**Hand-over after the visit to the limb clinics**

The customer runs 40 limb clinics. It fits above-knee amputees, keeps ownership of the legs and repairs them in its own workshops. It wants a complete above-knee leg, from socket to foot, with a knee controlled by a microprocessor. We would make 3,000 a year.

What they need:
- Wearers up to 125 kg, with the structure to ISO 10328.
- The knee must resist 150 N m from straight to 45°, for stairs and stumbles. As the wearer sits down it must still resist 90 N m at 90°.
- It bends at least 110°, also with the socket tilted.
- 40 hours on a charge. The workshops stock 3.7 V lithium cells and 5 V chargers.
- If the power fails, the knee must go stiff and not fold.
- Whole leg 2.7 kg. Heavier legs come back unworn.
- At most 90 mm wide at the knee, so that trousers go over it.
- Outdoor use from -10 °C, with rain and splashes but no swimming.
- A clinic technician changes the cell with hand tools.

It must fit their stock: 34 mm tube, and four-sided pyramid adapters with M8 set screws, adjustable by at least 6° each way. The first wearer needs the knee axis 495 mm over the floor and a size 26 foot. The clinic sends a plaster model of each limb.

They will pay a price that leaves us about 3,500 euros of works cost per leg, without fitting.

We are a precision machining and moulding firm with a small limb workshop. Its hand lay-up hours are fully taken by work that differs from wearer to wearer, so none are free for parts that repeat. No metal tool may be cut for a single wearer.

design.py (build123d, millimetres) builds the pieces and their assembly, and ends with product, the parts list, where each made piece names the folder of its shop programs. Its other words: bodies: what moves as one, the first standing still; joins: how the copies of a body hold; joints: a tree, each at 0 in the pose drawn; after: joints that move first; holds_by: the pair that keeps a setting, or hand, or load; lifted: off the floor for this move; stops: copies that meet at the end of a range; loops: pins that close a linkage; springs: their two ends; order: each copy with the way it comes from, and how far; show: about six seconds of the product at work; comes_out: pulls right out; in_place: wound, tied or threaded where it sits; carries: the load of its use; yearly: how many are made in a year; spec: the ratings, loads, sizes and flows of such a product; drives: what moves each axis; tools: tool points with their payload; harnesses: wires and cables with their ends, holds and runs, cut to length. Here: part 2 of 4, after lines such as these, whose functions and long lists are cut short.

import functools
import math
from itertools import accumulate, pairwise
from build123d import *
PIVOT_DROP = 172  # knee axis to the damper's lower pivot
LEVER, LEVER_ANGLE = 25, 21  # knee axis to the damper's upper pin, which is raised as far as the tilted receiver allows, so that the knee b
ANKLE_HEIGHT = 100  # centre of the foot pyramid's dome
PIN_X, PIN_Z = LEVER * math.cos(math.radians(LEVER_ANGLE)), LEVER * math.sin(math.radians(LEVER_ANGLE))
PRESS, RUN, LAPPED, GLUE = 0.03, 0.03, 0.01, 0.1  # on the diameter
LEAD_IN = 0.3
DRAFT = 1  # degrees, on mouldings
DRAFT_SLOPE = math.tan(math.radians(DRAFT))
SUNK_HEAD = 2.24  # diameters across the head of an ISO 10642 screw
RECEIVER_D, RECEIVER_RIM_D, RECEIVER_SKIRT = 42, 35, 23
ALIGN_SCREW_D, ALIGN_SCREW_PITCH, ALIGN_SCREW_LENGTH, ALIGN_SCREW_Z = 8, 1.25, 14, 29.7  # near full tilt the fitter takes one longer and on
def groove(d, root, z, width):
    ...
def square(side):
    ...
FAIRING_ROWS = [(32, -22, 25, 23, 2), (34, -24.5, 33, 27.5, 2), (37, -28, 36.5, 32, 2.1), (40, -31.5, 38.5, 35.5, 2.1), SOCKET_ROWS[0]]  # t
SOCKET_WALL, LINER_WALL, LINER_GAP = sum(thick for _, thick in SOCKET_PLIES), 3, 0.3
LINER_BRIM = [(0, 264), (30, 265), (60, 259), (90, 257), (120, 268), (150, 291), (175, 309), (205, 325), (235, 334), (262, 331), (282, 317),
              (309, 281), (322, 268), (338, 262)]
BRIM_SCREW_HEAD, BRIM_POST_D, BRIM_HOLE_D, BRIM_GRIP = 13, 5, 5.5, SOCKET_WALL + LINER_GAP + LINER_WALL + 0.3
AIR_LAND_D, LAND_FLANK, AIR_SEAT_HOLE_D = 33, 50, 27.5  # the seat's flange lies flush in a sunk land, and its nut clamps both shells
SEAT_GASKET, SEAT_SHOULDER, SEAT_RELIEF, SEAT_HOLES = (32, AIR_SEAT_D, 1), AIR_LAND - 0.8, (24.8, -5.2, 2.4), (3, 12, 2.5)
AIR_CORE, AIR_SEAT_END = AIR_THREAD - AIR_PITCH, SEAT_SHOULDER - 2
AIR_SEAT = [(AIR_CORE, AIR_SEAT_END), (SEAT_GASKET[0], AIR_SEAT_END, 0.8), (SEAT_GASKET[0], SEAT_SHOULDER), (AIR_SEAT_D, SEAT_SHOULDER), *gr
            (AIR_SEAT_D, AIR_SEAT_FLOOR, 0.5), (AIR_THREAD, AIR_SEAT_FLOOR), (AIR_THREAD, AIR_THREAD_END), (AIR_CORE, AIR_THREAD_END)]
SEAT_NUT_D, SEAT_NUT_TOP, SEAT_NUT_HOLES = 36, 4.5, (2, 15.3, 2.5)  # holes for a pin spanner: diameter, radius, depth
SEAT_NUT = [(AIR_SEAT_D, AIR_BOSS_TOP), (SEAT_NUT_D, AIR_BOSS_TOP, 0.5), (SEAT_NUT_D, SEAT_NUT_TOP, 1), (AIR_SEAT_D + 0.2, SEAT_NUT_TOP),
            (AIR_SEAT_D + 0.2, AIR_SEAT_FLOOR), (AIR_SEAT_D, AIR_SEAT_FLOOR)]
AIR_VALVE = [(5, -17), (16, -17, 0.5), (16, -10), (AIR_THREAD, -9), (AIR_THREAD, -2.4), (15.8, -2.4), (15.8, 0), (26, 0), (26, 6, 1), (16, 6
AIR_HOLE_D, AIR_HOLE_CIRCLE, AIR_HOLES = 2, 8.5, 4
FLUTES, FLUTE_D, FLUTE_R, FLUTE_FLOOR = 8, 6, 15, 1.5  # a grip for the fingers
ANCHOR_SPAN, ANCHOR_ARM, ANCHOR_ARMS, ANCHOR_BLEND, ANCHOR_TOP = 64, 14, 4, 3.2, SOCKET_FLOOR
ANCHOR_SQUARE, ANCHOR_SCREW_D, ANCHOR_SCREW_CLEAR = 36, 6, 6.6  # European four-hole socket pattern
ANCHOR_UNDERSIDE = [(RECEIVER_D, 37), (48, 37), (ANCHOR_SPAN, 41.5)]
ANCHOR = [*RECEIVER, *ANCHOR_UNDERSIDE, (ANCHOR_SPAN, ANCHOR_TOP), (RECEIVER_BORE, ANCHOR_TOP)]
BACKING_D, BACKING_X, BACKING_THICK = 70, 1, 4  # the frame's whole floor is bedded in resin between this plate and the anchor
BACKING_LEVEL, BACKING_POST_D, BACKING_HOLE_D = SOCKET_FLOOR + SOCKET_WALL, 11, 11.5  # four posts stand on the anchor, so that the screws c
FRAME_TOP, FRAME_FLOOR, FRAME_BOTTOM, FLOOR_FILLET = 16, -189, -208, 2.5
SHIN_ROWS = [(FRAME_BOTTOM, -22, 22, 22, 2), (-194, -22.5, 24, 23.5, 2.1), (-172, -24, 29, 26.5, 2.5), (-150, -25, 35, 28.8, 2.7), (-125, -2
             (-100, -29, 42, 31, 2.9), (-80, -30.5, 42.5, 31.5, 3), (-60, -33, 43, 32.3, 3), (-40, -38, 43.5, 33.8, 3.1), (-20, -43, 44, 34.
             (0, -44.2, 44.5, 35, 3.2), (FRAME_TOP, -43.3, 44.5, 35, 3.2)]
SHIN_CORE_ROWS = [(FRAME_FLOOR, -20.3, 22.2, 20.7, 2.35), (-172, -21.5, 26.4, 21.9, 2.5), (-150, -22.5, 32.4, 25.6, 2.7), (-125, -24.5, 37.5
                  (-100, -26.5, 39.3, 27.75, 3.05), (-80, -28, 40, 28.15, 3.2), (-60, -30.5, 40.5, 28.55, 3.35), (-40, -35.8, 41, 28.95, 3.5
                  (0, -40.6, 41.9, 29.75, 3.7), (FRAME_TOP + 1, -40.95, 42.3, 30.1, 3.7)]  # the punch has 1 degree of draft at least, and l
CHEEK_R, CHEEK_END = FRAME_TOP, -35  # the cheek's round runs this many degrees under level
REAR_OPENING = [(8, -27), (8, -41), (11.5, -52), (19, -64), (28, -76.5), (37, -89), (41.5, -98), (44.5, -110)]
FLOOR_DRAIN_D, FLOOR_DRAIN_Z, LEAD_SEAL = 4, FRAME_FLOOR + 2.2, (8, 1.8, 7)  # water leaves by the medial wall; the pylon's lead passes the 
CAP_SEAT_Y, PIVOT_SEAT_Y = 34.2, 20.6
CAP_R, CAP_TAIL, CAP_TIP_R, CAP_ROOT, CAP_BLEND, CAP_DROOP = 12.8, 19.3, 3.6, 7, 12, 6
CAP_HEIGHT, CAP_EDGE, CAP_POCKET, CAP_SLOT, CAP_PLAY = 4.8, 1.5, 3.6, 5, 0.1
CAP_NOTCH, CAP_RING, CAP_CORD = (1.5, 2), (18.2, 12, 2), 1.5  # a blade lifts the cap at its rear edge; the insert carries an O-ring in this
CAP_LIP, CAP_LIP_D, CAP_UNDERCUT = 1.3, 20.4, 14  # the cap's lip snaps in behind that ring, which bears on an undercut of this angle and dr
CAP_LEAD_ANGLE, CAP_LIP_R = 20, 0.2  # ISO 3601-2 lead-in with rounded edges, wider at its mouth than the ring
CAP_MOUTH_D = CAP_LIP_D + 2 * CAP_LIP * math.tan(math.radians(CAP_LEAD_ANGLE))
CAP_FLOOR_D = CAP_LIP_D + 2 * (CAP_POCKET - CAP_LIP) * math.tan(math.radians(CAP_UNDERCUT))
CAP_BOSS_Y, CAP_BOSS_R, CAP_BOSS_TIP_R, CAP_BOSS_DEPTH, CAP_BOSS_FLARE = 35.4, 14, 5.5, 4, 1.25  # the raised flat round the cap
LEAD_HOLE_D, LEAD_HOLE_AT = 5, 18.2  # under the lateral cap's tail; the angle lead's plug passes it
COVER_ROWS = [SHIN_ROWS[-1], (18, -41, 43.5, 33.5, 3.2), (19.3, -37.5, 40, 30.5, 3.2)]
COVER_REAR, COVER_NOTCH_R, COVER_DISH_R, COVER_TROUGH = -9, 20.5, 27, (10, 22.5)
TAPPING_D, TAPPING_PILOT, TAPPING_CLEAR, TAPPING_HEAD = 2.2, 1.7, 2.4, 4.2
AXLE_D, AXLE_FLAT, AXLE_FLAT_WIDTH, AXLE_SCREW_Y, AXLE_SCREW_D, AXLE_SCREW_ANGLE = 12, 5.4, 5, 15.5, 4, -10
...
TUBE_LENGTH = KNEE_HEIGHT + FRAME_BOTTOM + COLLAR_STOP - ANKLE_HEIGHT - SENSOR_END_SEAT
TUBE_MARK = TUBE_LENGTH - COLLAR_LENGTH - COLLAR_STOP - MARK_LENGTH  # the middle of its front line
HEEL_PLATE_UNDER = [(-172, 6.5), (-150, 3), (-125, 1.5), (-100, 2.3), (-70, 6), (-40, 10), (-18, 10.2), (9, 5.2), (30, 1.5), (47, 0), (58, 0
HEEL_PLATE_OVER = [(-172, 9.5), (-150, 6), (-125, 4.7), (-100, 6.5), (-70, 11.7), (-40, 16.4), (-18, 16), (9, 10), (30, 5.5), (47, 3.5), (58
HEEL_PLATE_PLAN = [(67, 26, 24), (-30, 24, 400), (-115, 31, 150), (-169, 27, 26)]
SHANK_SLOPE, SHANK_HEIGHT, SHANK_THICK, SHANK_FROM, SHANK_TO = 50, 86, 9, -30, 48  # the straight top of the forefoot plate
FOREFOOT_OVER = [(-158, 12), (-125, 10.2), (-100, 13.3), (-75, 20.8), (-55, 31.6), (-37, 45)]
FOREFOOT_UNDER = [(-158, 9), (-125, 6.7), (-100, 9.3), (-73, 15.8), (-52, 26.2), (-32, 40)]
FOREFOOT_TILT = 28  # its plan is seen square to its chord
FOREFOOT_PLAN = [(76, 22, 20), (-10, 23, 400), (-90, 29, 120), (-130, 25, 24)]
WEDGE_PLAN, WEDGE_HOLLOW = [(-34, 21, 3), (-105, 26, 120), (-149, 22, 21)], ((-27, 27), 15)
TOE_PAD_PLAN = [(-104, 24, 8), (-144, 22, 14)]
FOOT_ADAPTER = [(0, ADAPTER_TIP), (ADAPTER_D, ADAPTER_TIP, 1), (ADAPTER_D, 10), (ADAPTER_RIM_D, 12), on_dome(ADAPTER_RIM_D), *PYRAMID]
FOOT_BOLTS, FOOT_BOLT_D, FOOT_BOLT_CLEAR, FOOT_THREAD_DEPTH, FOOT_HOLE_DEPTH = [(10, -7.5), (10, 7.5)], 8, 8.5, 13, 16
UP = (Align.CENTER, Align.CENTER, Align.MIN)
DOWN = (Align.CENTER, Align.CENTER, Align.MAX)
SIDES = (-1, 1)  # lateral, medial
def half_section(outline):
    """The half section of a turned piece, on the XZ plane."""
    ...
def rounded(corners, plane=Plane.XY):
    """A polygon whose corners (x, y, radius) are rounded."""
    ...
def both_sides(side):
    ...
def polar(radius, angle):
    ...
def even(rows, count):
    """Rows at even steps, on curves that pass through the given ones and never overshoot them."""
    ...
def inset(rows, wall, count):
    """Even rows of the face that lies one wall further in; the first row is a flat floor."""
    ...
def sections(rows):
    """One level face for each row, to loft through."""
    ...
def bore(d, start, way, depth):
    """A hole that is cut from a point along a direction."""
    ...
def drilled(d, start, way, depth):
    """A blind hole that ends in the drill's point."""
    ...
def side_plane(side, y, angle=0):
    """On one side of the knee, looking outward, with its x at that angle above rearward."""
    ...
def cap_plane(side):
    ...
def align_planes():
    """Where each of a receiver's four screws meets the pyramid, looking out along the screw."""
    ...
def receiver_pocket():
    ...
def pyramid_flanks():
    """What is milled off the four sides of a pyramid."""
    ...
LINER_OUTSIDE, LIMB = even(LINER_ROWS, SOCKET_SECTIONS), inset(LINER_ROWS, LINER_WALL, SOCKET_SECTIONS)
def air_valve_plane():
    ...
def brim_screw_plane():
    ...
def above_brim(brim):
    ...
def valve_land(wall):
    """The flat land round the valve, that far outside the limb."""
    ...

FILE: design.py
def make_inner_socket():
    with BuildPart() as liner:  # vacuum-formed over the model of the wearer's limb
        loft(sections(LINER_OUTSIDE))
        add(valve_land(LINER_WALL))
        loft(sections(LIMB), mode=Mode.SUBTRACT)
        add(valve_land(0), mode=Mode.SUBTRACT)
        add(above_brim(LINER_BRIM), mode=Mode.SUBTRACT)
        bore(AIR_SEAT_HOLE_D, air_valve_plane().origin, -air_valve_plane().z_dir, 15)
        bore(BRIM_HOLE_D, brim_screw_plane().origin, -brim_screw_plane().z_dir, 12)
    return liner.part


def anchor_plan():
    hub = ANCHOR_UNDERSIDE[1][0] / 2
    with BuildSketch() as plan:
        Circle(hub - 1)
        with PolarLocations(ANCHOR_SPAN / 4 - 0.25, ANCHOR_ARMS, 45):
            SlotOverall(ANCHOR_SPAN / 2, ANCHOR_ARM)
        fillet([v for v in plan.vertices() if math.hypot(v.X, v.Y) < hub], ANCHOR_BLEND)
    return plan.sketch


def backing_plan():
    with BuildSketch() as plan, Locations((BACKING_X, 0)):
        Circle(BACKING_D / 2)
    return plan.sketch


def make_backing_plate():
    with BuildPart() as plate:
        extrude(backing_plan(), BACKING_THICK)
        with Locations(*square(ANCHOR_SQUARE)):
            Cylinder(BACKING_POST_D / 2, BACKING_LEVEL - ANCHOR_TOP, align=DOWN)
        chamfer(plate.edges().group_by(Axis.Z)[0], LEAD_IN)
        with Locations((0, 0, BACKING_THICK)), Locations(*square(ANCHOR_SQUARE)):
            CounterSinkHole(ANCHOR_SCREW_CLEAR / 2, SUNK_HEAD * ANCHOR_SCREW_D / 2, counter_sink_angle=90)
    return plate.part


def make_lamination_anchor():
    with BuildPart() as anchor:
        revolve(half_section(ANCHOR), Axis.Z)
        extrude(anchor_plan(), ANCHOR_TOP, mode=Mode.INTERSECT)
        extrude(receiver_pocket(), ANCHOR_TOP, mode=Mode.SUBTRACT)
        with Locations(*square(ANCHOR_SQUARE)):
            Hole(ANCHOR_SCREW_D / 2)
        for plane in align_planes():
            bore(ALIGN_SCREW_D, plane.origin, plane.z_dir, 16)
    return anchor.part


def make_anchor_resin():
    with BuildPart() as resin:  # buries the anchor's arms, and is sanded flush with the frame
        loft(sections(even(FAIRING_ROWS, 8)))
        Hole(RECEIVER_D / 2)
        with BuildPart(mode=Mode.SUBTRACT):
            revolve(half_section(ANCHOR), Axis.Z)
            extrude(anchor_plan(), ANCHOR_TOP, mode=Mode.INTERSECT)
    return resin.part


def spanner_holes(d, radius, depth, level, way):
    for side in SIDES:
        drilled(d, (side * radius, 0, level), (0, 0, way), depth)


def make_valve_seat():
    with BuildPart() as seat:
        revolve(half_section(AIR_SEAT), Axis.Z)
        spanner_holes(*SEAT_HOLES, AIR_SEAT_END, 1)
    return seat.part


def make_seat_nut():
    with BuildPart() as nut:
        revolve(half_section(SEAT_NUT), Axis.Z)
        spanner_holes(*SEAT_NUT_HOLES, SEAT_NUT_TOP, -1)
    return nut.part


def make_suction_valve():
    with BuildPart() as valve:
        revolve(half_section(AIR_VALVE), Axis.Z)
        with PolarLocations(AIR_HOLE_CIRCLE / 2, AIR_HOLES):
            Hole(AIR_HOLE_D / 2)
        with Locations((0, 0, FLUTE_FLOOR)), PolarLocations(FLUTE_R, FLUTES):
            Cylinder(FLUTE_D / 2, 6, align=UP, mode=Mode.SUBTRACT)
    return valve.part


# ---- Shin frame and what is fixed to it
SHIN_OUTSIDE, SHIN_INSIDE = even(SHIN_ROWS, 32), even(SHIN_CORE_ROWS, 32)


def rear_opening():
    """Side view of the frame's open back."""
    cheek_end, last = polar(CHEEK_R, CHEEK_END), REAR_OPENING[-1]
    with BuildSketch(Plane.XZ) as opening:
        with BuildLine():
            cheek = RadiusArc(polar(CHEEK_R + 0.2, 90), cheek_end, CHEEK_R)
            Spline(cheek_end, *REAR_OPENING, tangents=(cheek % 1, (1, -5)))
            Polyline(last, (60, last[1]), (60, 2 * FRAME_TOP), (-10, 2 * FRAME_TOP), (-10, CHEEK_R + 0.2), cheek @ 0)
        make_face()
    return opening.sketch


def teardrop(play=0.0):
    with BuildSketch() as drop:
        Circle(CAP_R)
        flare = math.degrees(math.asin((CAP_ROOT - CAP_TIP_R) / CAP_TAIL))
        root, tip = polar(CAP_ROOT, 90 - flare), polar(CAP_TIP_R, 90 - flare)
        add(rounded(both_sides([(CAP_TAIL + tip[0], tip[1]), root])))
        with Locations((CAP_TAIL, 0)):
            Circle(CAP_TIP_R)
        fillet([v for v in drop.vertices() if 0 < v.X < CAP_R], CAP_BLEND)
        if play:
            offset(amount=play)
    return drop.sketch


@functools.cache
def shin_core():
    with BuildPart() as core:
        loft(sections(SHIN_INSIDE))
        fillet(core.edges().group_by(Axis.Z)[0], FLOOR_FILLET)
    return core.part


@functools.cache
def shin_hollow():
    with BuildPart() as hollow:
        with BuildSketch(Plane.XY.offset(BED_BOTTOM)), Locations(*[((INSERT_FRONT + BED_REAR) / 2, side * (BED_Y - BED_CUTTER / 2)) for side in SIDES]):
            SlotCenterToCenter(BED_REAR - INSERT_FRONT, BED_CUTTER)
        extrude(amount=FRAME_TOP + 2 - BED_BOTTOM)
        fillet(hollow.edges().group_by(Axis.Z)[0], BED_BLEND)
        add(shin_core())
    return hollow.part


def cap_boss(root, tip):
    flank = 90 - math.degrees(math.asin((root - tip) / CAP_TAIL))
    (x0, y0), (x1, y1) = polar(root, flank), polar(tip, flank)
    with BuildSketch() as boss:
        with BuildLine():
            ThreePointArc((x0, y0), (-root, 0), (x0, -y0))
            Line((x0, -y0), (CAP_TAIL + x1, -y1))
            ThreePointArc((CAP_TAIL + x1, -y1), (CAP_TAIL + tip, 0), (CAP_TAIL + x1, y1))
            Line((CAP_TAIL + x1, y1), (x0, y0))
        make_face()
    return boss.sketch


def add_cap_boss(side, stock=0.0):
    flat = side_plane(side, CAP_BOSS_Y, 180 + CAP_DROOP)
    loft([flat.offset(-depth) * cap_boss(CAP_BOSS_R + depth * CAP_BOSS_FLARE, CAP_BOSS_TIP_R + depth * CAP_BOSS_FLARE) for depth in (-stock, CAP_BOSS_DEPTH)], ruled=True)
    split(bisect_by=Plane.XY.offset(FRAME_TOP), keep=Keep.BOTTOM)


def make_shin_frame():
    up, cutter_y = (0, 0, 1), BED_Y + KEY_HEIGHT - KEY_CUTTER / 2
    with BuildPart() as frame:
        loft(sections(SHIN_OUTSIDE))
        for side in SIDES:
            add_cap_boss(side)
        add(shin_hollow(), mode=Mode.SUBTRACT)
        extrude(rear_opening(), 50, both=True, mode=Mode.SUBTRACT)
        bore(SPIGOT_D + GLUE, (0, 0, FRAME_BOTTOM), up, SPIGOT_LENGTH)
        for d, spot in ((LEAD_SEAL[0], (0, 0)), *((COLLAR_SCREW_CLEAR, spot) for spot in square(COLLAR_SQUARE))):
            bore(d, (*spot, FRAME_BOTTOM), up, FRAME_FLOOR + 1 - FRAME_BOTTOM)
        bore(FLOOR_DRAIN_D, (0, 0, FLOOR_DRAIN_Z), (0, 1, 0), CAP_SEAT_Y)
        bore(LEAD_HOLE_D, cap_plane(-1).from_local_coords((LEAD_HOLE_AT, 0)), (0, 1, 0), 8)
        for side in SIDES:
            seat, pivot = cap_plane(side), Vector(0, 0, -PIVOT_DROP)
            extrude(seat * teardrop(CAP_PLAY), 3, dir=seat.z_dir, mode=Mode.SUBTRACT)
            bore(INSERT_SPIGOT_D, seat.origin, -seat.z_dir, 8)
            bore(PIVOT_INSERT_D, pivot, seat.z_dir, CAP_SEAT_Y)
            bore(PIVOT_HEAD_D, pivot + seat.z_dir * (PIVOT_SEAT_Y + PIVOT_SHOULDER), seat.z_dir, 5)
        with BuildSketch(Plane.YZ.offset(KEY_X)), Locations(*[(side * cutter_y, (KEY_TOP + KEY_BOTTOM) / 2) for side in SIDES]):
            SlotCenterToCenter(KEY_TOP - KEY_BOTTOM, KEY_CUTTER, rotation=90)
        extrude(amount=KEY_WIDTH / 2, both=True, mode=Mode.SUBTRACT)
    return frame.part

def make_axle_cap():
    with BuildPart() as cap:
        extrude(teardrop(), CAP_HEIGHT)
        fillet(cap.edges().group_by(Axis.Z)[-1], CAP_EDGE)
        extrude(cap_pocket(), CAP_POCKET, mode=Mode.SUBTRACT)
        revolve(cap_bore(), Axis.Z, mode=Mode.SUBTRACT)
        with Locations((CAP_NOTCH[0] - CAP_R, 0)):
            Box(CAP_R, 2 * CAP_R, CAP_NOTCH[1], align=(Align.MAX, Align.CENTER, Align.MIN), mode=Mode.SUBTRACT)
    return cap.part


def cap_pocket():
    with BuildSketch() as pocket:  # slips over the insert and its angle sensor
        Circle(CAP_LIP_D / 2)
        SlotCenterPoint((CAP_TAIL / 2, 0), (CAP_TAIL, 0), CAP_SLOT)
    return pocket.sketch


def cap_bore():
    """Half section of the cap's way over its O-ring: lead-in, lip and undercut."""
    return rounded([(0, -1), (CAP_R, -1), (CAP_R, 0), (CAP_MOUTH_D / 2, 0, CAP_LIP_R), (CAP_LIP_D / 2, CAP_LIP, CAP_LIP_R),
                    (CAP_FLOOR_D / 2, CAP_POCKET), (0, CAP_POCKET)], Plane.XZ)


def make_front_cover():
    top = COVER_ROWS[-1][0]
    with BuildPart() as cover:
        loft(sections(even(COVER_ROWS, 6)))
        with BuildSketch(Plane.XY.offset(FRAME_TOP - 1)):
            with Locations((COVER_REAR, 0)):
                Rectangle(60, 80, align=(Align.MIN, Align.CENTER))
            Circle(COVER_NOTCH_R)
            Rectangle(2 * math.sqrt(COVER_NOTCH_R**2 - FRAME_TOP**2), 2 * HEAD_HALF + 1)  # the head's nose rises through it
        extrude(amount=6, taper=-DRAFT, mode=Mode.SUBTRACT)
        with Locations((0, 0, top)):  # dished for the tilt of the socket's receiver
            Cone(COVER_NOTCH_R - 1, COVER_DISH_R, 2.8, align=DOWN, mode=Mode.SUBTRACT)
        bore(COVER_TROUGH[0], (0, 0, COVER_TROUGH[1]), (-1, 0, 0), 50)  # room for the front alignment screw and its key
        with Locations((*PORT_AT, top)):  # charging and data port
            CounterBoreHole(PORT_BODY_D / 2 + 0.1, PORT_FLANGE_D / 2 + 0.3, top - PORT_SEAT)
        with Locations(*[(*spot, top) for spot in both_sides([COVER_SCREW_AT])]):
            CounterBoreHole(COVER_SCREW_D / 2 + 0.2, COVER_SCREW_D + 0.1, top - PORT_SEAT)
    return cover.part


def insert_side():
    with BuildSketch(Plane.XZ) as view:
        add(rounded(INSERT_SIDE))
        SlotCenterPoint(polar(LEAD_HOLE_AT + 4, 180 + CAP_DROOP), polar(LEAD_HOLE_AT, 180 + CAP_DROOP), LEAD_HOLE_D, mode=Mode.SUBTRACT)  # the angle lead's way
    return view.sketch


def stop_block():
    return rounded([(*polar(*corner), 1.5) for corner in STOP_CORNERS], Plane.XZ)


def insert_key():
    with BuildSketch(Plane.XZ) as key, Locations((KEY_X, (KEY_TOP + KEY_BOTTOM) / 2)):
        SlotOverall(KEY_TOP - KEY_BOTTOM, KEY_WIDTH + PRESS, rotation=90)
    return key.sketch


def knee_insert(side):
    """Its inner face lies at y = 0."""
    out = Vector(0, side, 0)
    spigot = [(0, -INSERT_BOSS), (INSERT_SPIGOT_D + PRESS, -INSERT_BOSS), (INSERT_SPIGOT_D + PRESS, INSERT_NOSE_FROM), (INSERT_NOSE_D, INSERT_NOSE_FROM),
              *groove(INSERT_NOSE_D, *CAP_RING), (INSERT_NOSE_D, INSERT_HEIGHT, LEAD_IN), (0, INSERT_HEIGHT)]
    seat = [(0, -INSERT_BOSS), (BEARING_SEAT + 2 * LEAD_IN, -INSERT_BOSS), (BEARING_SEAT, LEAD_IN - INSERT_BOSS), (BEARING_SEAT, BEARING_DEPTH), (0, BEARING_DEPTH)]
    with BuildPart() as insert:
        extrude(insert_side(), INSERT_THICK, dir=out)
        extrude(insert_key(), INSERT_THICK + KEY_HEIGHT, dir=out)
        extrude(stop_block(), STOP_HEIGHT, dir=-out)
        add(side_plane(side, 0) * revolved(spigot))
        add(side_plane(side, 0) * revolved(seat), mode=Mode.SUBTRACT)
        bore(BEARING_SHOULDER, (0, 0, 0), out, INSERT_HEIGHT)
        if side < 0:
            with BuildSketch(side_plane(side, SENSOR_SEAT, 180 + CAP_DROOP)):  # the angle board is potted in this seat, and its tail is keyed in the notch
                Circle((SENSOR_BOARD_D + SENSOR_PLAY) / 2)
                Rectangle(INSERT_R, SENSOR_BOARD_TAIL[1] + SENSOR_PLAY, align=(Align.MIN, Align.CENTER))
            extrude(amount=SMALL_BOARD_THICK, mode=Mode.SUBTRACT)
        for d, depth in ((COVER_SCREW_D, COVER_THREAD_DEPTH), (2.5, COVER_HOLE_DEPTH)):
            bore(d, (COVER_SCREW_AT[0], side * INSERT_THICK / 2, INSERT_R), (0, 0, -1), depth)
    return insert.part


def make_lateral_insert():
    return knee_insert(-1)


def make_medial_insert():
    return knee_insert(1)


def front_mark(x, y, z):
    """An upright line that is engraved at a point of the front."""
    with BuildSketch(Plane.YZ.offset(x + MARK_DEPTH)) as line, Locations((y, z)):
        SlotCenterToCenter(2 * MARK_LENGTH, MARK_WIDTH, rotation=90)
    extrude(line.sketch, -1, mode=Mode.SUBTRACT)


def collar_plan():
    with BuildSketch() as plan:
        Circle(COLLAR_D / 2)
        Rectangle(CLAMP_LUG_REAR, 2 * CLAMP_LUG_HALF, align=(Align.MIN, Align.CENTER))
        fillet([v for v in plan.vertices() if 0 < v.X < COLLAR_D / 2], CLAMP_LUG_BLEND)
        fillet(plan.vertices().group_by(Axis.X)[-1], 2.5)
    return plan.sketch


def make_clamp_collar():
    with BuildPart() as collar:
        Cylinder(COLLAR_D / 2, COLLAR_LENGTH, align=DOWN)
        chamfer(collar.edges().group_by(Axis.Z)[0], 2)
        revolve(half_section(groove(COLLAR_D + 1, *COLLAR_SEAM)), Axis.Z, mode=Mode.SUBTRACT)
        Cylinder(SPIGOT_D / 2, SPIGOT_LENGTH, align=UP)  # screwed and bonded into the frame
        extrude(Plane.XY.offset(CLAMP_LUG_BOTTOM) * collar_plan(), CLAMP_LUG_TOP - CLAMP_LUG_BOTTOM)
        Hole(COLLAR_THROAT / 2)
        bore(COLLAR_BORE, (0, 0, COLLAR_STOP), (0, 0, -1), COLLAR_LENGTH)
        bore(COLLAR_RECESS, (0, 0, COLLAR_ROOF), (0, 0, -1), COLLAR_LENGTH)
        ends = collar.edges().group_by(Axis.Z)
        chamfer([*ends[-1], ends[0].sort_by(SortBy.RADIUS)[0]], 0.5)
        for spot in square(COLLAR_SQUARE):
            bore(COLLAR_SCREW_D, (*spot, SPIGOT_LENGTH), (0, 0, -1), COLLAR_THREAD_DEPTH)
            bore(COLLAR_SCREW_D - 1, (*spot, SPIGOT_LENGTH), (0, 0, -1), COLLAR_HOLE_DEPTH)
        for angle in TOE_OUT_MARKS:
            front_mark(*polar(COLLAR_D / 2, 180 + angle), -COLLAR_LENGTH)
        for z in CLAMP_SCREW_ZS:
            bore(CLAMP_SCREW_D, (CLAMP_SCREW_X, 0, z), (0, 1, 0), 15)
            bore(CLAMP_SCREW_D + 0.5, (CLAMP_SCREW_X, 0, z), (0, -1, 0), 15)
            bore(CLAMP_COUNTERBORE, (CLAMP_SCREW_X, CLAMP_SCREW_SEAT, z), (0, -1, 0), 15)
        with BuildSketch(Plane.XZ):  # the slit runs out in the saw's arc
            SlotCenterPoint((SLIT_SAW_AT[0], -COLLAR_LENGTH), SLIT_SAW_AT, SLIT_SAW_D)
        extrude(amount=SLIT / 2, both=True, mode=Mode.SUBTRACT)
    return collar.part


# ---- Knee head
AXLE_SCREW = Plane(Pos(0, AXLE_SCREW_Y, 0) * Rot(0, 90 - AXLE_SCREW_ANGLE, 0))


def head_side(lugs):
    """Side view of the head: its middle with the lugs, or its ends, which are cut away between nose and wing for the stop blocks."""
    tangent = LEVER_ANGLE - math.degrees(math.acos((HEAD_R - LUG_R) / LEVER))
    under, tip = Vector(PIN_X, PIN_Z) + polar(LUG_R, tangent), polar(WING_REACH, WING_ANGLE)
    back = PIN_X - math.sqrt(LUG_R**2 - (HEAD_R - PIN_Z) ** 2) if lugs else tip[0] - (HEAD_R - tip[1]) * math.tan(math.radians(WING_ANGLE))
    hub, brow, chin, shoulder = HEAD_R if lugs else HUB_R, (-math.sqrt(HEAD_NOSE_R**2 - HEAD_R**2), HEAD_R), polar(HEAD_NOSE_R, NOSE_ANGLE), (back, HEAD_R)
    roots = [polar(hub, NOSE_ANGLE), polar(hub, tangent if lugs else WING_ANGLE)]
    with BuildSketch(Plane.XZ) as view:
        with BuildLine():
            Line(shoulder, brow)
            ThreePointArc(brow, (-HEAD_NOSE_R, 0), chin)
            Line(chin, roots[0])
            ThreePointArc(roots[0], (0, -hub), roots[1])
            if lugs:
                Line(roots[1], under)
                ThreePointArc(under, (PIN_X + LUG_R, PIN_Z), shoulder)
            else:
                Polyline(roots[1], tip, shoulder)
        make_face()
        for root in (roots[0], shoulder if lugs else roots[1]):
            fillet(view.vertices().sort_by_distance((*root, 0))[0], HEAD_BLEND)
    return view.sketch


def buffer_plane(side):
    """The floor of a buffer's pocket, looking out of the wing's underside."""
    return Plane(Rot(0, -WING_ANGLE, 0) * Pos(BUFFER_REACH, side * BUFFER_Y, BUFFER_POCKET[1]) * Rot(180, 0, 0))


def buffer_pocket():
    with BuildSketch() as pocket:
        SlotCenterPoint((BUFFER_D / 2, 0), (0, 0), BUFFER_POCKET[0])
    return pocket.sketch


def fork_plan():
    return rounded(both_sides([(PIN_X + LUG_R + 6, FORK_WIDTH / 2), (FORK_ROOT, FORK_WIDTH / 2, FORK_R)]))


def make_knee_head():
    with BuildPart() as head:
        extrude(head_side(lugs=False), HEAD_HALF, both=True)
        extrude(head_side(lugs=True), LUG_HALF, both=True)
        extrude(fork_plan(), HEAD_R + DISH_DEPTH, both=True, mode=Mode.SUBTRACT)
        for side in SIDES:
            with BuildSketch(Plane.XZ.offset(-side * HUB_HALF)):
                for angle in (-90, -90 - CHANNEL_FLARE):
                    SlotCenterPoint(polar(HEAD_NOSE_R / 2, angle), (0, 0), CHANNEL_WIDTH)
            extrude(amount=-side * INSERT_BOSS, mode=Mode.SUBTRACT)
        add(revolved([(0, STEM_END), (STEM_D, STEM_END), (STEM_D, HEAD_R - LEAD_IN), (STEM_D + 2 * LEAD_IN, HEAD_R), (0, HEAD_R)]), mode=Mode.SUBTRACT)
        with Locations((0, 0, HEAD_R)):
            Cone(DISH_D / 2, DISH_D / 2 + DISH_DEPTH, DISH_DEPTH, align=UP, mode=Mode.SUBTRACT)
        with Locations(Plane.XZ):
            Hole(AXLE_D / 2)
            with Locations((PIN_X, PIN_Z)):
                Hole(PIN_D / 2)
        mouths = [face.inner_wires() for face in head.faces().filter_by(GeomType.PLANE) if abs(face.center().Y) > FORK_WIDTH]
        chamfer([edge for wires in mouths for wire in wires for edge in wire.edges()], LEAD_IN)
        bore(AXLE_RELIEF[0], (0, -AXLE_RELIEF[1], 0), (0, 1, 0), 2 * AXLE_RELIEF[1])
        bore(AXLE_SCREW_D, AXLE_SCREW.origin, AXLE_SCREW.z_dir, HEAD_R)
        for spot in STEM_SCREWS:
            bore(STEM_SCREW_CLEAR, (*spot, STEM_SCREW_SEAT), (0, 0, 1), STEM_END - STEM_SCREW_SEAT)
            bore(STEM_COUNTERBORE, (*spot, STEM_SCREW_SEAT), (0, 0, -1), HEAD_R)
        for d, depth in ((STEM_DOWEL[0], DOWEL_SEAT), DOWEL_DRILL):
            bore(d, (*STEM_DOWEL_AT, STEM_END), (0, 0, -1), depth)
        for side in SIDES:
            extrude(buffer_plane(side) * buffer_pocket(), BUFFER_LENGTH, dir=buffer_plane(side).z_dir, mode=Mode.SUBTRACT)
        bore(PIN_SCREW_D, (PIN_X, PIN_SCREW_Y, PIN_Z), (1, 0, 0), LUG_R + 1)
    return head.part


def make_knee_pyramid():
    with BuildPart() as pyramid:
        revolve(half_section(KNEE_PYRAMID), Axis.Z)
        add(pyramid_flanks(), mode=Mode.SUBTRACT)
        for spot in STEM_SCREWS:
            bore(STEM_SCREW_D, (*spot, STEM_END), (0, 0, 1), STEM_THREAD_DEPTH)
            bore(STEM_SCREW_D - 1, (*spot, STEM_END), (0, 0, 1), STEM_HOLE_DEPTH)
        bore(DOWEL_SOCKET[0], (*STEM_DOWEL_AT, STEM_END), (0, 0, 1), DOWEL_SOCKET[1])
        bore(EYE_ROOM_D, (PIN_X, -DOME_D / 2, PIN_Z), (0, 1, 0), DOME_D)
    return pyramid.part


# ---- Pylon and foot
def make_pylon_tube():
    with BuildPart() as tube:
        Cylinder(TUBE_D / 2, TUBE_LENGTH, align=UP)
        Hole(TUBE_D / 2 - TUBE_WALL)
        front_mark(-TUBE_D / 2, 0, TUBE_MARK)
    return tube.part


def make_sensor_end():
    with BuildPart() as end:
        revolve(half_section(SENSOR_END), Axis.Z)
        extrude(receiver_pocket(), SENSOR_END_WEB[0], mode=Mode.SUBTRACT)
        for plane in align_planes():
            bore(ALIGN_SCREW_D, plane.origin, plane.z_dir, 16)
    return end.part


SHANK = Plane(Pos(0, 0, SHANK_HEIGHT) * Rot(0, -SHANK_SLOPE, 0))  # the face that the adapter stands on; x runs up it
CHORD = Rot(0, -FOREFOOT_TILT, 0)


def plate_side(over, under, shank=False):
    """Side view of a spring plate between two curves; the forefoot plate runs on into its straight shank."""
    with BuildSketch(Plane.XZ) as view:
        with BuildLine():
            ends = []
            for points, depth in ((over, 0), (under, -SHANK_THICK)):
                if shank:
                    start, end = [(p.X, p.Z) for p in (SHANK.from_local_coords((along, 0, depth)) for along in (SHANK_FROM, SHANK_TO))]
                    Spline(*points, start, tangents=(polar(1, -7), polar(1, SHANK_SLOPE)))
                    Line(start, end)
                else:
                    end = Spline(*points) @ 1
                ends.append(end)
            Line(over[0], under[0])
            Line(*ends)
        make_face()
    return view.sketch


def make_heel_plate():
    with BuildPart() as plate:
        extrude(rounded(both_sides(HEEL_PLATE_PLAN)), 20, both=True)
        extrude(plate_side(HEEL_PLATE_OVER, HEEL_PLATE_UNDER), 40, both=True, mode=Mode.INTERSECT)
    return plate.part


def make_forefoot_plate():
    with BuildPart() as plate:
        extrude(CHORD * rounded(both_sides(FOREFOOT_PLAN)), ANKLE_HEIGHT, both=True)
        extrude(plate_side(FOREFOOT_OVER, FOREFOOT_UNDER, shank=True), 40, both=True, mode=Mode.INTERSECT)
        for spot in FOOT_BOLTS:
            bore(FOOT_BOLT_CLEAR, SHANK.from_local_coords(spot), -SHANK.z_dir, SHANK_THICK)
    return plate.part


def make_heel_wedge():
    with BuildPart() as wedge:  # the elastomer that bonds the two plates and fills their fork
        extrude(rounded(both_sides(WEDGE_PLAN)), 42, dir=(0, 0, 1))
        extrude(plate_side(HEEL_PLATE_OVER, HEEL_PLATE_UNDER), 40, both=True, mode=Mode.SUBTRACT)
        extrude(plate_side(FOREFOOT_OVER, FOREFOOT_UNDER, shank=True), 40, both=True, mode=Mode.SUBTRACT)
        with Locations(Plane.XZ), Locations(WEDGE_HOLLOW[0]):
            Hole(WEDGE_HOLLOW[1])
        add(wedge.solids().sort_by_distance((-50, 0, 21))[0], mode=Mode.REPLACE)
    return wedge.part


def make_toe_pad():
    with BuildPart() as pad:
        extrude(rounded(both_sides(TOE_PAD_PLAN)), 3.5, dir=(0, 0, 1))
        extrude(plate_side(HEEL_PLATE_OVER, HEEL_PLATE_UNDER), 40, both=True, mode=Mode.SUBTRACT)
    return pad.part


ADAPTER_BASE = Plane(Pos(0, 0, -ANKLE_HEIGHT) * SHANK.location)


def make_foot_adapter():
    with BuildPart() as adapter:
        revolve(half_section(FOOT_ADAPTER), Axis.Z)
        add(pyramid_flanks(), mode=Mode.SUBTRACT)
        split(bisect_by=ADAPTER_BASE)
        for spot in FOOT_BOLTS:
            bore(FOOT_BOLT_D, ADAPTER_BASE.from_local_coords(spot), ADAPTER_BASE.z_dir, FOOT_THREAD_DEPTH)
            bore(6.8, ADAPTER_BASE.from_local_coords(spot), ADAPTER_BASE.z_dir, FOOT_HOLE_DEPTH)
    return adapter.part


# ---- Knee joint
def make_knee_axle():
    with BuildPart() as axle:
        revolve(half_section(AXLE), Axis.Z)
        with Locations((AXLE_FLAT, 0, -AXLE_SCREW_Y)):
            Box(2, AXLE_D, AXLE_FLAT_WIDTH, align=(Align.MIN, Align.CENTER, Align.CENTER), mode=Mode.SUBTRACT)
    return axle.part


def make_thrust_washer():
    with BuildPart() as washer:
        Cylinder(WASHER_D / 2, WASHER_THICK, align=UP)
        Hole(WASHER_BORE / 2)
    return washer.part


def make_upper_pin():
    with BuildPart() as pin:
        revolve(half_section(UPPER_PIN), Axis.Z)
    return pin.part


def make_pivot_insert():
    with BuildPart() as insert:
        revolve(half_section(PIVOT_INSERT), Axis.Z)
    return insert.part


def make_pivot_pin():
    with BuildPart() as pin:
        revolve(half_section(PIVOT_PIN), Axis.Z)
        with BuildSketch(Plane.XY.offset(PIVOT_PIN_LENGTH)):
            RegularPolygon((PIVOT_KEY + 0.05) / 2, 6, major_radius=False)
        extrude(amount=-PIVOT_KEY_DEPTH, mode=Mode.SUBTRACT)
    return pin.part


# ---- Hydraulic damper
# It is filled with about 20 ml of hydraulic oil through the plug under the transfer bore.
# Bending: lower chamber > take-off > lateral gallery > flexion valve > reservoir > check valve > transfer bore > upper chamber.
# Straightening: upper chamber > transfer bore > extension valve, or bypass jet > reservoir > check valve > lower chamber.
BASE_SCREW_SEAT = Plane((-TOWER_R, 0, BASE_SCREW_Z), z_dir=(-1, 0, 0))  # this screw holds the base against its spring while the pivot pins are out
PROBE_MOUTH = Plane((PROBE_AT[0], BODY_HALF, PROBE_AT[1]), z_dir=(0, 1, 0))
SUNK_HEADS = [(RELIEF_HEAD_D + 0.2, (RELIEF_X, 0)), (JET_HEAD_D + 0.2, (0, JET_Y))]


def tower_plan(rib):
    with BuildSketch() as plan:
        Circle(TOWER_R)
        if rib:
            add(rounded(both_sides([(RIB_REAR, RIB_HALF, 1.5), (VALVE_X, RIB_HALF), (VALVE_X, VALVE_Y), (0, VALVE_Y)])))
        else:
            with Locations((TOWER_FLAT, 0)):
                Rectangle(TOWER_R, 2 * TOWER_R, align=(Align.MIN, Align.CENTER), mode=Mode.SUBTRACT)
        with Locations(*[(VALVE_X, side * VALVE_Y) for side in SIDES]):
            Circle(SCALLOP_R, mode=Mode.SUBTRACT)
    return plan.sketch

def make_cylinder_body():
    up, down = (0, 0, 1), (0, 0, -1)
    with BuildPart() as body:
        for plan, low, high in ((rounded(both_sides(FOOT_SIDE)), BODY_BOTTOM, BLOCK_BOTTOM), (rounded(both_sides(BLOCK_SIDE)), BLOCK_BOTTOM, SHELF),
                                (tower_plan(rib=True), SHELF, RIB_TOP), (tower_plan(rib=False), RIB_TOP, BODY_TOP)):
            extrude(Pos(0, 0, low) * plan, high - low, dir=up)
        # cylinder and reservoir
        bore(BORE, (0, 0, FLOOR), up, BODY_TOP - FLOOR)
        bore(GUIDE_THREAD - 1, (0, 0, BODY_TOP), down, GUIDE_CORE_DEPTH)
        bore(GUIDE_THREAD, (0, 0, BODY_TOP), down, GUIDE_THREAD_DEPTH)
        bore(BORE, (0, 0, ROOF), down, ROOF - BODY_BOTTOM)
        bore(BASE_D, (0, 0, BASE_TOP), down, BASE_TOP - BODY_BOTTOM)  # wider, so that the reservoir's ring passes the pivot holes unhurt
        mouths = body.edges().filter_by(GeomType.CIRCLE).filter_by(lambda e: abs(e.radius - BORE / 2) < 0.01).sort_by(Axis.Z)
        chamfer([mouths[0], mouths[-1], *body.faces().sort_by(Axis.Z)[0].inner_wires()[0].edges()], 0.4)
        with BuildSketch(Plane.XY.offset(ROOF)):
            with PolarLocations(UNDERCUT_R / 2, 2, -UNDERCUT_ANGLE, 2 * UNDERCUT_ANGLE, endpoint=True):
                SlotCenterToCenter(UNDERCUT_R, UNDERCUT_D)
        extrude(amount=-UNDERCUT_HEIGHT, mode=Mode.SUBTRACT)
        # servo valves, their galleries and their screws
        for side in SIDES:
            bore(VALVE_D, (VALVE_X, side * VALVE_Y, SHELF), down, SHELF - VALVE_SEAT)
            bore(VALVE_D - 0.3, (VALVE_X, side * VALVE_Y, VALVE_SEAT), down, 0.6)
            bore(DRAIN_D, (VALVE_X, side * VALVE_Y, SHELF), down, SHELF - ROOF + UNDERCUT_HEIGHT)
            bore(PORT_D, (-TOWER_R, side * GALLERY_Y, PORT_LEVEL), (1, 0, 0), TOWER_R + GALLERY_END)
            bore(PORT_PLUG[0], (-TOWER_R, side * GALLERY_Y, PORT_LEVEL), (1, 0, 0), PORT_PLUG[1])
            bore(SIDE_SCREW_D, (VALVE_X, side * VALVE_Y, MOTOR_SCREW_LEVEL), (0, side, 0), BODY_HALF)
            bore(SIDE_SCREW_D, (HOOD_SCREW_X, side * BODY_HALF, HOOD_SCREW_LEVEL), (0, -side, 0), HOOD_THREAD_DEPTH)
            bore(2.5, (HOOD_SCREW_X, side * BODY_HALF, HOOD_SCREW_LEVEL), (0, -side, 0), HOOD_HOLE_DEPTH)
        bore(TAKE_OFF_D, (0, -GALLERY_Y, FLOOR), down, FLOOR - PORT_LEVEL + 0.5)
        # transfer bore to the upper chamber; the piston covers its port as it arrives, which cushions extension
        bore(RISER_D, (RISER_X, 0, RIB_TOP), down, RIB_TOP - TRANSFER_TOP + 1)
        bore(RISER_PLUG[0], (RISER_X, 0, RIB_TOP), down, RISER_PLUG[1])
        for start, way, depth in (((RIB_REAR, 0, UPPER_PORT), (-1, 0, 0), RIB_REAR - 9), ((VALVE_X, BODY_HALF, PORT_LEVEL), (0, -1, 0), BODY_HALF - 1)):
            bore(PORT_D, start, way, depth)
            bore(PORT_PLUG[0], start, way, PORT_PLUG[1])
        # threads of the check valves, the relief valve and the bypass jet; the fill plug closes the second behind its valve
        for x, mouth in CHECK_MOUTHS:
            bore(FINE_THREAD, (x, 0, mouth), up, ROOF + CHECK_THREAD_DEPTH - mouth)
            bore(FINE_THREAD - 1, (x, 0, ROOF), up, CHECK_LENGTH)
            bore(TRANSFER_D, (x, 0, ROOF), up, TRANSFER_TOP - ROOF)
        bore(FINE_THREAD, (RELIEF_X, 0, ROOF), up, RELIEF_THREAD_DEPTH)
        bore(FINE_THREAD - 1, (RELIEF_X, 0, ROOF), up, FLOOR - ROOF)
        bore(JET_THREAD, (0, JET_Y, ROOF), up, JET_THREAD_DEPTH)
        bore(JET_CORE, (0, JET_Y, ROOF), up, PORT_LEVEL - ROOF + 0.5)
        for d, spot in SUNK_HEADS:
            bore(d, (*spot, ROOF), up, HEAD_SEAT - ROOF)
        bore(PROBE[0] + GLUE, PROBE_MOUTH.origin, -PROBE_MOUTH.z_dir, PROBE[1])
        with Locations(Plane.XZ):
            Hole(PIN_D / 2)
        with Locations(BASE_SCREW_SEAT):
            CounterSinkHole(SIDE_SCREW_CLEAR / 2, SUNK_HEAD * SIDE_SCREW_D / 2, 5, counter_sink_angle=90)
        # mouths of the valve bores
        with Locations(*[(VALVE_X, side * VALVE_Y, VALVE_MOUTH_END) for side in SIDES]):
            Cylinder(VALVE_MOUTH_D / 2, SHELF - VALVE_MOUTH_END, align=UP, mode=Mode.SUBTRACT)
            Cone(0, VALVE_MOUTH_D / 2, VALVE_MOUTH_D * VALVE_MOUTH_POINT, align=DOWN, mode=Mode.SUBTRACT)
    return body.part


def make_cylinder_base():
    with BuildPart() as base:
        revolve(half_section(CYLINDER_BASE), Axis.Z)
        Box(2 * BORE, BASE_FLATS, 2 * BORE, mode=Mode.INTERSECT)  # the pins seat on the flats, and the spring's room breathes past them
        with Locations(Plane.XZ):
            Hole(PIVOT_THREAD / 2)
        for d, depth in ((SIDE_SCREW_D, BASE_THREAD_DEPTH), (2.5, BASE_HOLE_DEPTH)):
            bore(d, (-BASE_D / 2, 0, BASE_SCREW_Z), (1, 0, 0), depth)
    return base.part


def make_rod_guide():
    with BuildPart() as guide:
        revolve(half_section(ROD_GUIDE), Axis.Z)
        with Locations((0, 0, GUIDE_HEIGHT)), PolarLocations(GUIDE_FLATS / 2, 2, 90):
            Box(4, GUIDE_NECK_D, GUIDE_FLAT_HEIGHT, align=(Align.MIN, Align.CENTER, Align.MAX), mode=Mode.SUBTRACT)
    return guide.part


def make_seal_keeper():
    with BuildPart() as keeper:
        revolve(half_section(SEAL_KEEPER), Axis.Z)
    return keeper.part


def make_piston_rod():
    with BuildPart() as rod:
        revolve(half_section(ROD), Axis.Z)
    return rod.part


def make_piston():
    with BuildPart() as piston:
        revolve(half_section(PISTON), Axis.Z)
        spanner_holes(*PISTON_HOLES, -PISTON_LENGTH, 1)
    return piston.part


def eye_side():
    with BuildSketch() as view:
        Circle(EYE_R)
        Rectangle(EYE_SHANK, EYE_LENGTH, align=(Align.CENTER, Align.MAX))
        fillet([v for v in view.vertices() if -EYE_R < v.Y < -1], EYE_BLEND)
        fillet(view.vertices().group_by(Axis.Y)[0], 1)
    return view.sketch


def make_rod_eye():
    with BuildPart() as eye:
        extrude(eye_side(), EYE_WIDTH / 2, both=True)
        Hole(BUSH_D / 2)
        chamfer([e for face in eye.faces().filter_by(Axis.Z) for e in face.edges()], LEAD_IN)
        bore(ROD_THREAD, (0, -EYE_LENGTH, 0), (0, 1, 0), EYE_THREAD_DEPTH)
        bore(ROD_THREAD - 1, (0, -EYE_LENGTH, 0), (0, 1, 0), EYE_HOLE_DEPTH)
    return eye.part


def make_stop_spring():
    with BuildPart() as spring:
        revolve(half_section(STOP_SPRING), Axis.Z)
    return spring.part


def make_reservoir_piston():
    with BuildPart() as piston:
        revolve(half_section(RESERVOIR_PISTON), Axis.Z)
    return piston.part


def coil(outer, wire, fitted_length, **_):
    with BuildPart() as spring:
        Cylinder(outer / 2, fitted_length, align=UP)
        Hole(outer / 2 - wire)
    return spring.part


def make_reservoir_spring():
    return coil(**SPRINGS["reservoir"])


def make_inner_spring():
    return coil(**SPRINGS["inner"])


def make_check_spring():
    return coil(**SPRINGS["check"])


def make_relief_spring():
    return coil(**SPRINGS["relief"])


def make_valve_sleeve():
    with BuildPart() as sleeve:
        revolve(half_section(VALVE_SLEEVE), Axis.Z)
        with Locations(Plane.YZ), Locations((0, METER_LEVEL)):  # two opposed ports balance the pressure on the rotor
            Hole(METER_D / 2)
        with Locations((TANG / 2, -TANG / 2, NOTCH_FLOOR)):
            Box(VALVE_D, VALVE_D, SLEEVE_LENGTH, align=(Align.MAX, Align.MIN, Align.MIN), mode=Mode.SUBTRACT)
    return sleeve.part


def make_valve_rotor():
    with BuildPart() as rotor:
        revolve(half_section(VALVE_ROTOR), Axis.Z)
        with Locations(Plane.YZ), Locations((0, METER_LEVEL)):
            Hole(METER_D / 2)
        bore(LEAK_D, (0, 0, LEAK_Z), (1, 0, 0), ROTOR_D)
        with Locations((0, 0, METER_LEVEL)), PolarLocations(ROTOR_D / 2 - METER_DEPTH, 2, -METER_ANGLE):  # metering slots, sawn and not eroded
            Box(1, ROTOR_D, METER_SLOT, align=(Align.MIN, Align.CENTER, Align.CENTER), mode=Mode.SUBTRACT)
        with Locations((0, 0, TANG_ROOT)), PolarLocations(TANG / 2, 2):
            Box(VALVE_D, VALVE_D, TANG_HEIGHT, align=(Align.MIN, Align.CENTER, Align.MIN), mode=Mode.SUBTRACT)
        with Locations((0, -ROTOR_HEAD_D / 2, TANG_ROOT)):
            Box(VALVE_D, VALVE_D, TANG_HEIGHT, align=(Align.CENTER, Align.MAX, Align.MIN), mode=Mode.SUBTRACT)
    return rotor.part


def make_valve_coupler():
    with BuildPart() as coupler:
        revolve(half_section(COUPLER), Axis.Z)
        Box(TANG + 0.1, 8, TANG_HEIGHT + 0.2, align=UP, mode=Mode.SUBTRACT)
        bore(COUPLER_SCREW_D, (0, 0, COUPLER_SCREW_Z), (1, 0, 0), 4)
    return coupler.part


def make_check_body():
    with BuildPart() as body:
        revolve(half_section(CHECK_BODY), Axis.Z)
        Box(10, DRIVER_SLOT, DRIVER_SLOT, align=UP, mode=Mode.SUBTRACT)
    return body.part


def make_relief_body():
    with BuildPart() as body:
        revolve(half_section(RELIEF_BODY), Axis.Z)
        with Locations((0, 0, RELIEF_LENGTH)):
            Box(12, DRIVER_SLOT, DRIVER_SLOT, align=DOWN, mode=Mode.SUBTRACT)
    return body.part


def make_spring_retainer():
    with BuildPart() as retainer:
        revolve(half_section(RETAINER), Axis.Z)
        with PolarLocations(OIL_WAY_R, OIL_WAYS):
            Hole(OIL_WAY_D / 2)
    return retainer.part


def make_relief_adjuster():
    with BuildPart() as adjuster:
        revolve(half_section(ADJUSTER), Axis.Z)
        with Locations((0, 0, ADJUSTER_LENGTH)):
            Box(8, DRIVER_SLOT, DRIVER_SLOT, align=DOWN, mode=Mode.SUBTRACT)
    return adjuster.part


def make_bypass_jet():
    with BuildPart() as jet:
        revolve(half_section(BYPASS_JET), Axis.Z)
        with Locations((0, 0, JET_HEAD)):
            Box(8, DRIVER_SLOT, DRIVER_SLOT, align=DOWN, mode=Mode.SUBTRACT)
    return jet.part


def hood_spine(corners, half):
    rear = max(corner[0] for corner in corners)
    with BuildPart() as spine:
        extrude(rounded([(0, corners[0][1]), *corners, (0, corners[-1][1] + 0.5)], Plane.XZ), 2 * half, both=True)
        extrude(rounded(both_sides([(rear, half), (0, half + rear * DRAFT_SLOPE)])), BODY_TOP, dir=(0, 0, 1), mode=Mode.INTERSECT)
    return spine.part


def drafted_level(x, z, way):
    """A plane through that point which rises (1) or falls (-1) rearward by the draft."""
    return Plane((x, 0, z), z_dir=(-way * DRAFT_SLOPE, 0, 1))


def hood_room():
    with BuildPart() as room:
        loft(sections(inset(HOOD_ROWS, HOOD_WALL, 12)))
        split(bisect_by=drafted_level(HOOD_FRONT, HOOD_TOP - HOOD_WALL, -1), keep=Keep.BOTTOM)
        add(hood_spine(HOOD_GROOVE, RIB_HALF + HOOD_PLAY))
        Cylinder(TOWER_R + HOOD_PLAY, BODY_TOP, align=UP, rotation=(0, 0, 180))
    return room.part


def hood_tab(side):
    """The outer face of a tab, which its screw bears on."""
    with BuildSketch(Plane.XZ.offset(-side * (BODY_HALF + HOOD_TAB[1]))) as tab:
        SlotCenterPoint((HOOD_SCREW_X, SHELF), (HOOD_SCREW_X, HOOD_SCREW_LEVEL), HOOD_TAB[0])
    return tab.sketch


def make_motor_hood():
    with BuildPart() as hood:
        loft(sections(even(HOOD_ROWS, 12)))
        add(hood_spine(HOOD_SPINE, HOOD_SPINE_HALF))
        split(bisect_by=Plane.YZ.offset(HOOD_FRONT))
        split(bisect_by=drafted_level(HOOD_FRONT, SHELF, 1))
        split(bisect_by=drafted_level(HOOD_FRONT, HOOD_TOP, -1), keep=Keep.BOTTOM)
        add(hood_room(), mode=Mode.SUBTRACT)
        for side in SIDES:
            with BuildPart():
                extrude(hood_tab(side), 2 * HOOD_TAB[1], dir=(0, -side, 0))
                split(bisect_by=Plane((HOOD_SCREW_X, side * BODY_HALF, 0), z_dir=polar(1, side * (90 - HOOD_TAB_DRAFT))))
            bore(SIDE_SCREW_CLEAR, (HOOD_SCREW_X, 0, HOOD_SCREW_LEVEL), (0, side, 0), 2 * BODY_HALF)
    return hood.part


# ---- Electronics
BOARD_PLANE = Plane((BOARD_X, 0, BOARD_MIDDLE), x_dir=(0, 1, 0), z_dir=(1, 0, 0))
CELL_MIDDLE, CELL_FLOOR = CARRIER_X - CELL_SIZE[0] / 2, CELL_TOP - CELL_SIZE[2]
POCKET_DRAIN = (CELL_MIDDLE - 2, CELL_SIZE[1] / 3, CELL_FLOOR)


def cell_pocket(wall):
    """The cell's room, or the outside of a wall round it."""
    front, half, floor = CARRIER_X - CELL_SIZE[0] - CELL_SWELL - wall, CELL_SIZE[1] / 2 + POCKET_PLAY + wall, CELL_FLOOR - wall
    lean, (run, rise) = (CARRIER_X - front) * DRAFT_SLOPE * bool(wall), POCKET_BEVEL
    plans = [rounded(both_sides([(CARRIER_X + (0 if wall else out), half + out + 0.7 * lean), (front - out, half + out, POCKET_CORNER + wall)]), Plane.XY.offset(z))
             for z, out in ((floor - lean, 0), (FRAME_TOP, POCKET_TAPER))]
    with BuildPart() as pocket:
        loft(plans, ruled=True)
        under = [(front - run, floor + 2 * rise), (front + run, floor), (CARRIER_X, floor - lean), (CARRIER_X, floor - 1), (front - run, floor - 1)]
        extrude(rounded(under, Plane.XZ), CARRIER_HALF, both=True, mode=Mode.SUBTRACT)  # follows the shin's wall at the cell's folded end
    return pocket.part


def carrier_openings():
    """All that is open toward the cover: the cell's room with its drain and its lead's notch, the hooks' windows and the feet's holes."""
    with BuildPart() as openings:
        with Locations(POCKET_DRAIN):
            Cylinder(POCKET_DRAIN_D / 2, 2 * POCKET_WALL, align=DOWN)
        with BuildSketch(Plane.XY.offset(FRAME_TOP)), Locations((CELL_MIDDLE, -CARRIER_HALF)):
            Rectangle(POCKET_NOTCH[0], 4 * POCKET_WALL)
        extrude(amount=-POCKET_NOTCH[1], taper=3 * DRAFT)
        add(cell_pocket(POCKET_WALL), mode=Mode.INTERSECT)
        add(cell_pocket(0))
        with BuildSketch(Plane.XY.offset(HOOK_TIP)):
            for front, rear in ((CARRIER_X + CARRIER_THICK, BOARD_X + BOARD_THICK + 0.2), (LID_X - 0.1, LID_X + LID_THICK + 0.1)):
                with Locations(*both_sides([((front + rear) / 2, HOOK_Y)])):
                    Rectangle(rear - front, HOOK_WIDTH + 0.4)
        extrude(amount=FRAME_TOP - HOOK_TIP, taper=-DRAFT)
        with BuildSketch(Plane.XY.offset(INSERT_R)), Locations(*both_sides([COVER_SCREW_AT, (FOOT_CORE_X, COVER_SCREW_AT[1])])):
            Circle(FOOT_HOLE_D / 2)
        extrude(amount=FRAME_TOP - INSERT_R, taper=-DRAFT)
    return openings.part


def make_electronics_carrier():
    with BuildPart() as carrier:
        with BuildSketch(Plane.XY.offset(CARRIER_BOTTOM)):  # a plate for the cell, with two rails for the board
            with Locations((CARRIER_X, 0)):
                Rectangle(BOARD_X - CARRIER_X, 2 * CARRIER_HALF, align=(Align.MIN, Align.CENTER))
            with Locations((CARRIER_X + CARRIER_THICK, 0)):
                Rectangle(2, 2 * (CARRIER_HALF - RAIL_WIDTH), align=(Align.MIN, Align.CENTER), mode=Mode.SUBTRACT)
        extrude(amount=FRAME_TOP - CARRIER_BOTTOM)
        arm, reach = CARRIER_FOOT[0][0], INSERT_Y + 1
        roof = [(ROOF_REAR, HOOK_Y - 5), (HOOK_REAR, HOOK_Y - 3.5), (HOOK_REAR, HOOK_Y + 3.5), (ROOF_REAR, HOOK_Y + 5), (ROOF_REAR, reach), (arm, reach),
                (arm, CARRIER_HALF), (CARRIER_X, CARRIER_HALF)]
        with BuildPart():
            extrude(rounded(both_sides(roof), Plane.XY.offset(FRAME_TOP)), ROOF_THICK + 1, dir=(0, 0, -1))
            split(bisect_by=drafted_level(CARRIER_X, FRAME_TOP - ROOF_THICK, 1))
        for side in SIDES:
            extrude(rounded([(x, side * y) for x, y in CARRIER_FOOT], Plane.XY.offset(INSERT_R)), FRAME_TOP - INSERT_R, dir=(0, 0, 1))
        with BuildSketch(Plane.YZ.offset(BOARD_X + BOARD_THICK)), Locations(*[(side * HOOK_Y, HOOK_TIP) for side in SIDES]):
            Rectangle(HOOK_WIDTH, FRAME_TOP - 1 - HOOK_TIP, align=(Align.CENTER, Align.MIN))
        extrude(amount=HOOK_REAR - BOARD_X - BOARD_THICK, taper=DRAFT)
        add(cell_pocket(POCKET_WALL))
        add(carrier_openings(), mode=Mode.SUBTRACT)
        with Locations(BOARD_PLANE):
            with Locations(*BOARD_HOLES):
                Cone(POST_D / 2 - 2 * POST_LENGTH * DRAFT_SLOPE, POST_D / 2, POST_LENGTH, align=DOWN)
                Hole(TAPPING_PILOT / 2)
            with Locations(RESERVE_AT):
                Box(RESERVE_SIZE[0] + 4, RESERVE_SIZE[1] + 6, BOARD_X - CARRIER_X, align=DOWN, mode=Mode.SUBTRACT)
    return carrier.part


def lid_recesses():
    """The dent, and the seats of the two screws."""
    with BuildPart() as recesses:
        with Locations((LID_X + LID_THICK, 0, LID_DENT_Z)):
            Box(*LID_DENT, align=(Align.MAX, Align.CENTER, Align.CENTER))
        with Locations(BOARD_PLANE.offset(LID_SCREW_SEAT)), Locations(*BOARD_HOLES):
            Cylinder(TAPPING_HEAD / 2 + 0.2, LID_X + LID_THICK - BOARD_X - LID_SCREW_SEAT, align=UP)
    return recesses.part


def make_electronics_lid():
    lean, boss = (LID_X - CARRIER_X) * DRAFT_SLOPE, LID_X - BOARD_X - BOARD_THICK
    with BuildPart() as lid:  # shuts the board off from the open knee; the leads enter at the sides
        with BuildSketch(Plane.YZ.offset(LID_X)) as plate:
            with Locations((0, LID_BOTTOM)):
                Rectangle(2 * LID_HALF, CARRIER_TOP - 0.2 - LID_BOTTOM, align=(Align.CENTER, Align.MIN))
            fillet(plate.vertices().group_by(Axis.Y)[0], 4)
        extrude(amount=LID_THICK)
        with BuildSketch(Plane.YZ.offset(LID_X)), Locations((0, LID_BOTTOM)):
            Rectangle(2 * LID_SILL_HALF, LID_THICK + 2 * lean, align=(Align.CENTER, Align.MIN))
        extrude(amount=CARRIER_X - LID_X, taper=DRAFT)
        with Locations((LID_X + LID_THICK, 0, LID_DENT_Z)):
            depth, width, height = LID_DENT
            Box(depth + LID_THICK, width + 2 * LID_THICK, height + 2 * LID_THICK, align=(Align.MAX, Align.CENTER, Align.CENTER))
        with Locations(BOARD_PLANE.offset(BOARD_THICK)), Locations(*BOARD_HOLES):
            Cone(LID_BOSS_D / 2, LID_BOSS_D / 2 + boss * DRAFT_SLOPE, boss, align=UP)
            Hole(TAPPING_CLEAR / 2)
        add(lid_recesses(), mode=Mode.SUBTRACT)
        with Locations(BOARD_PLANE), Locations(BEEPER_AT):
            Hole(SOUND_HOLE_D / 2)
    return lid.part


def make_main_board():
    with BuildPart() as board:
        with BuildSketch():
            RectangleRounded(BOARD_WIDTH, BOARD_HEIGHT, 2)
        extrude(amount=BOARD_THICK)
        with Locations(*BOARD_HOLES):
            Hole(BOARD_HOLE_D / 2)
    return board.part

def make_angle_board():
    with BuildPart() as board:
        with BuildSketch() as plan:
            Circle(SENSOR_BOARD_D / 2)
            Rectangle(*SENSOR_BOARD_TAIL, align=(Align.MIN, Align.CENTER))
            fillet([v for v in plan.vertices() if 0 < v.X < SENSOR_BOARD_D / 2], 1)
        extrude(amount=SMALL_BOARD_THICK)
    return board.part


# ---- Bought parts
def ring(outer, inner, height, edge=0.0):
    with BuildPart() as part:
        Cylinder(outer / 2, height, align=UP)
        if edge:
            chamfer(part.edges().filter_by(GeomType.CIRCLE), edge)
        if inner:
            Hole(inner / 2)
    return part.part


def revolved(outline):
    with BuildPart() as part:
        revolve(half_section(outline), Axis.Z)
    return part.part


def socket_screw(d, length, key, head=()):
    """The head's outline runs from its bearing face to its top; a set screw has none."""
    top = head[-1][1] if head else 0
    with BuildPart() as screw:
        revolve(half_section([(0, -length), (d, -length, min(0.12 * d, 0.6)), (d, 0) if head else (d, 0, 0.1 * d), *head, (0, top)]), Axis.Z)
        with BuildSketch(Plane.XY.offset(top)):
            RegularPolygon(key / 2, 6, major_radius=False)
        extrude(amount=-0.6 * key, mode=Mode.SUBTRACT)
    return screw.part


def sunk_screw(d, length, key):
    with BuildPart() as screw:
        revolve(half_section([(0, -length), (d, -length, 0.12 * d), (d, (1 - SUNK_HEAD) * d / 2), (SUNK_HEAD * d, 0), (0, 0)]), Axis.Z)
        with BuildSketch():
            RegularPolygon(key / 2, 6, major_radius=False)
        extrude(amount=-0.6 * key, mode=Mode.SUBTRACT)
    return screw.part


def tapping_screw(length):
    with BuildPart() as screw:
        revolve(half_section([(0, -length), (0.4, -length), (TAPPING_D, 1.8 - length), (TAPPING_D, 0), (TAPPING_HEAD, 0), (TAPPING_HEAD, 1.8, 0.7), (0, 1.8)]), Axis.Z)
        with Locations((0, 0, 1.8)), PolarLocations(0, 2, 0, 180):
            Box(2.2, 0.5, 1, align=DOWN, mode=Mode.SUBTRACT)
    return screw.part


def o_ring(inner, cord):
    with BuildPart() as part:
        Torus((inner + cord) / 2, cord / 2)
    return part.part


def make_bearing_cup():
    with BuildPart() as cup:
        Cylinder(BEARING_D / 2, BEARING_WIDTH)
        fillet(cup.edges().filter_by(GeomType.CIRCLE), 0.4)
        Cylinder(BEARING_D / 2 - CUP_WALL, BEARING_WIDTH - 2 * CUP_SEAL, mode=Mode.SUBTRACT)
        Hole((AXLE_D + RUN) / 2)  # the lips of its two seals
        for side in SIDES:
            bore(AXLE_D + 1, (0, 0, side * BEARING_WIDTH / 2), (0, 0, -side), CUP_SEAL - 1)
    return cup.part


def make_bearing_needles():
    middle = (AXLE_D + NEEDLE_D) / 2
    with BuildPart() as needles:
        Cylinder(middle + 0.35, BEARING_WIDTH - 2 * CUP_SEAL - 0.2)  # the cage
        Hole(middle - 0.3)
        with PolarLocations(middle, NEEDLES):
            Cylinder(NEEDLE_D / 2 - 0.01, BEARING_WIDTH - 2 * CUP_SEAL - 1.2)
    return needles.part
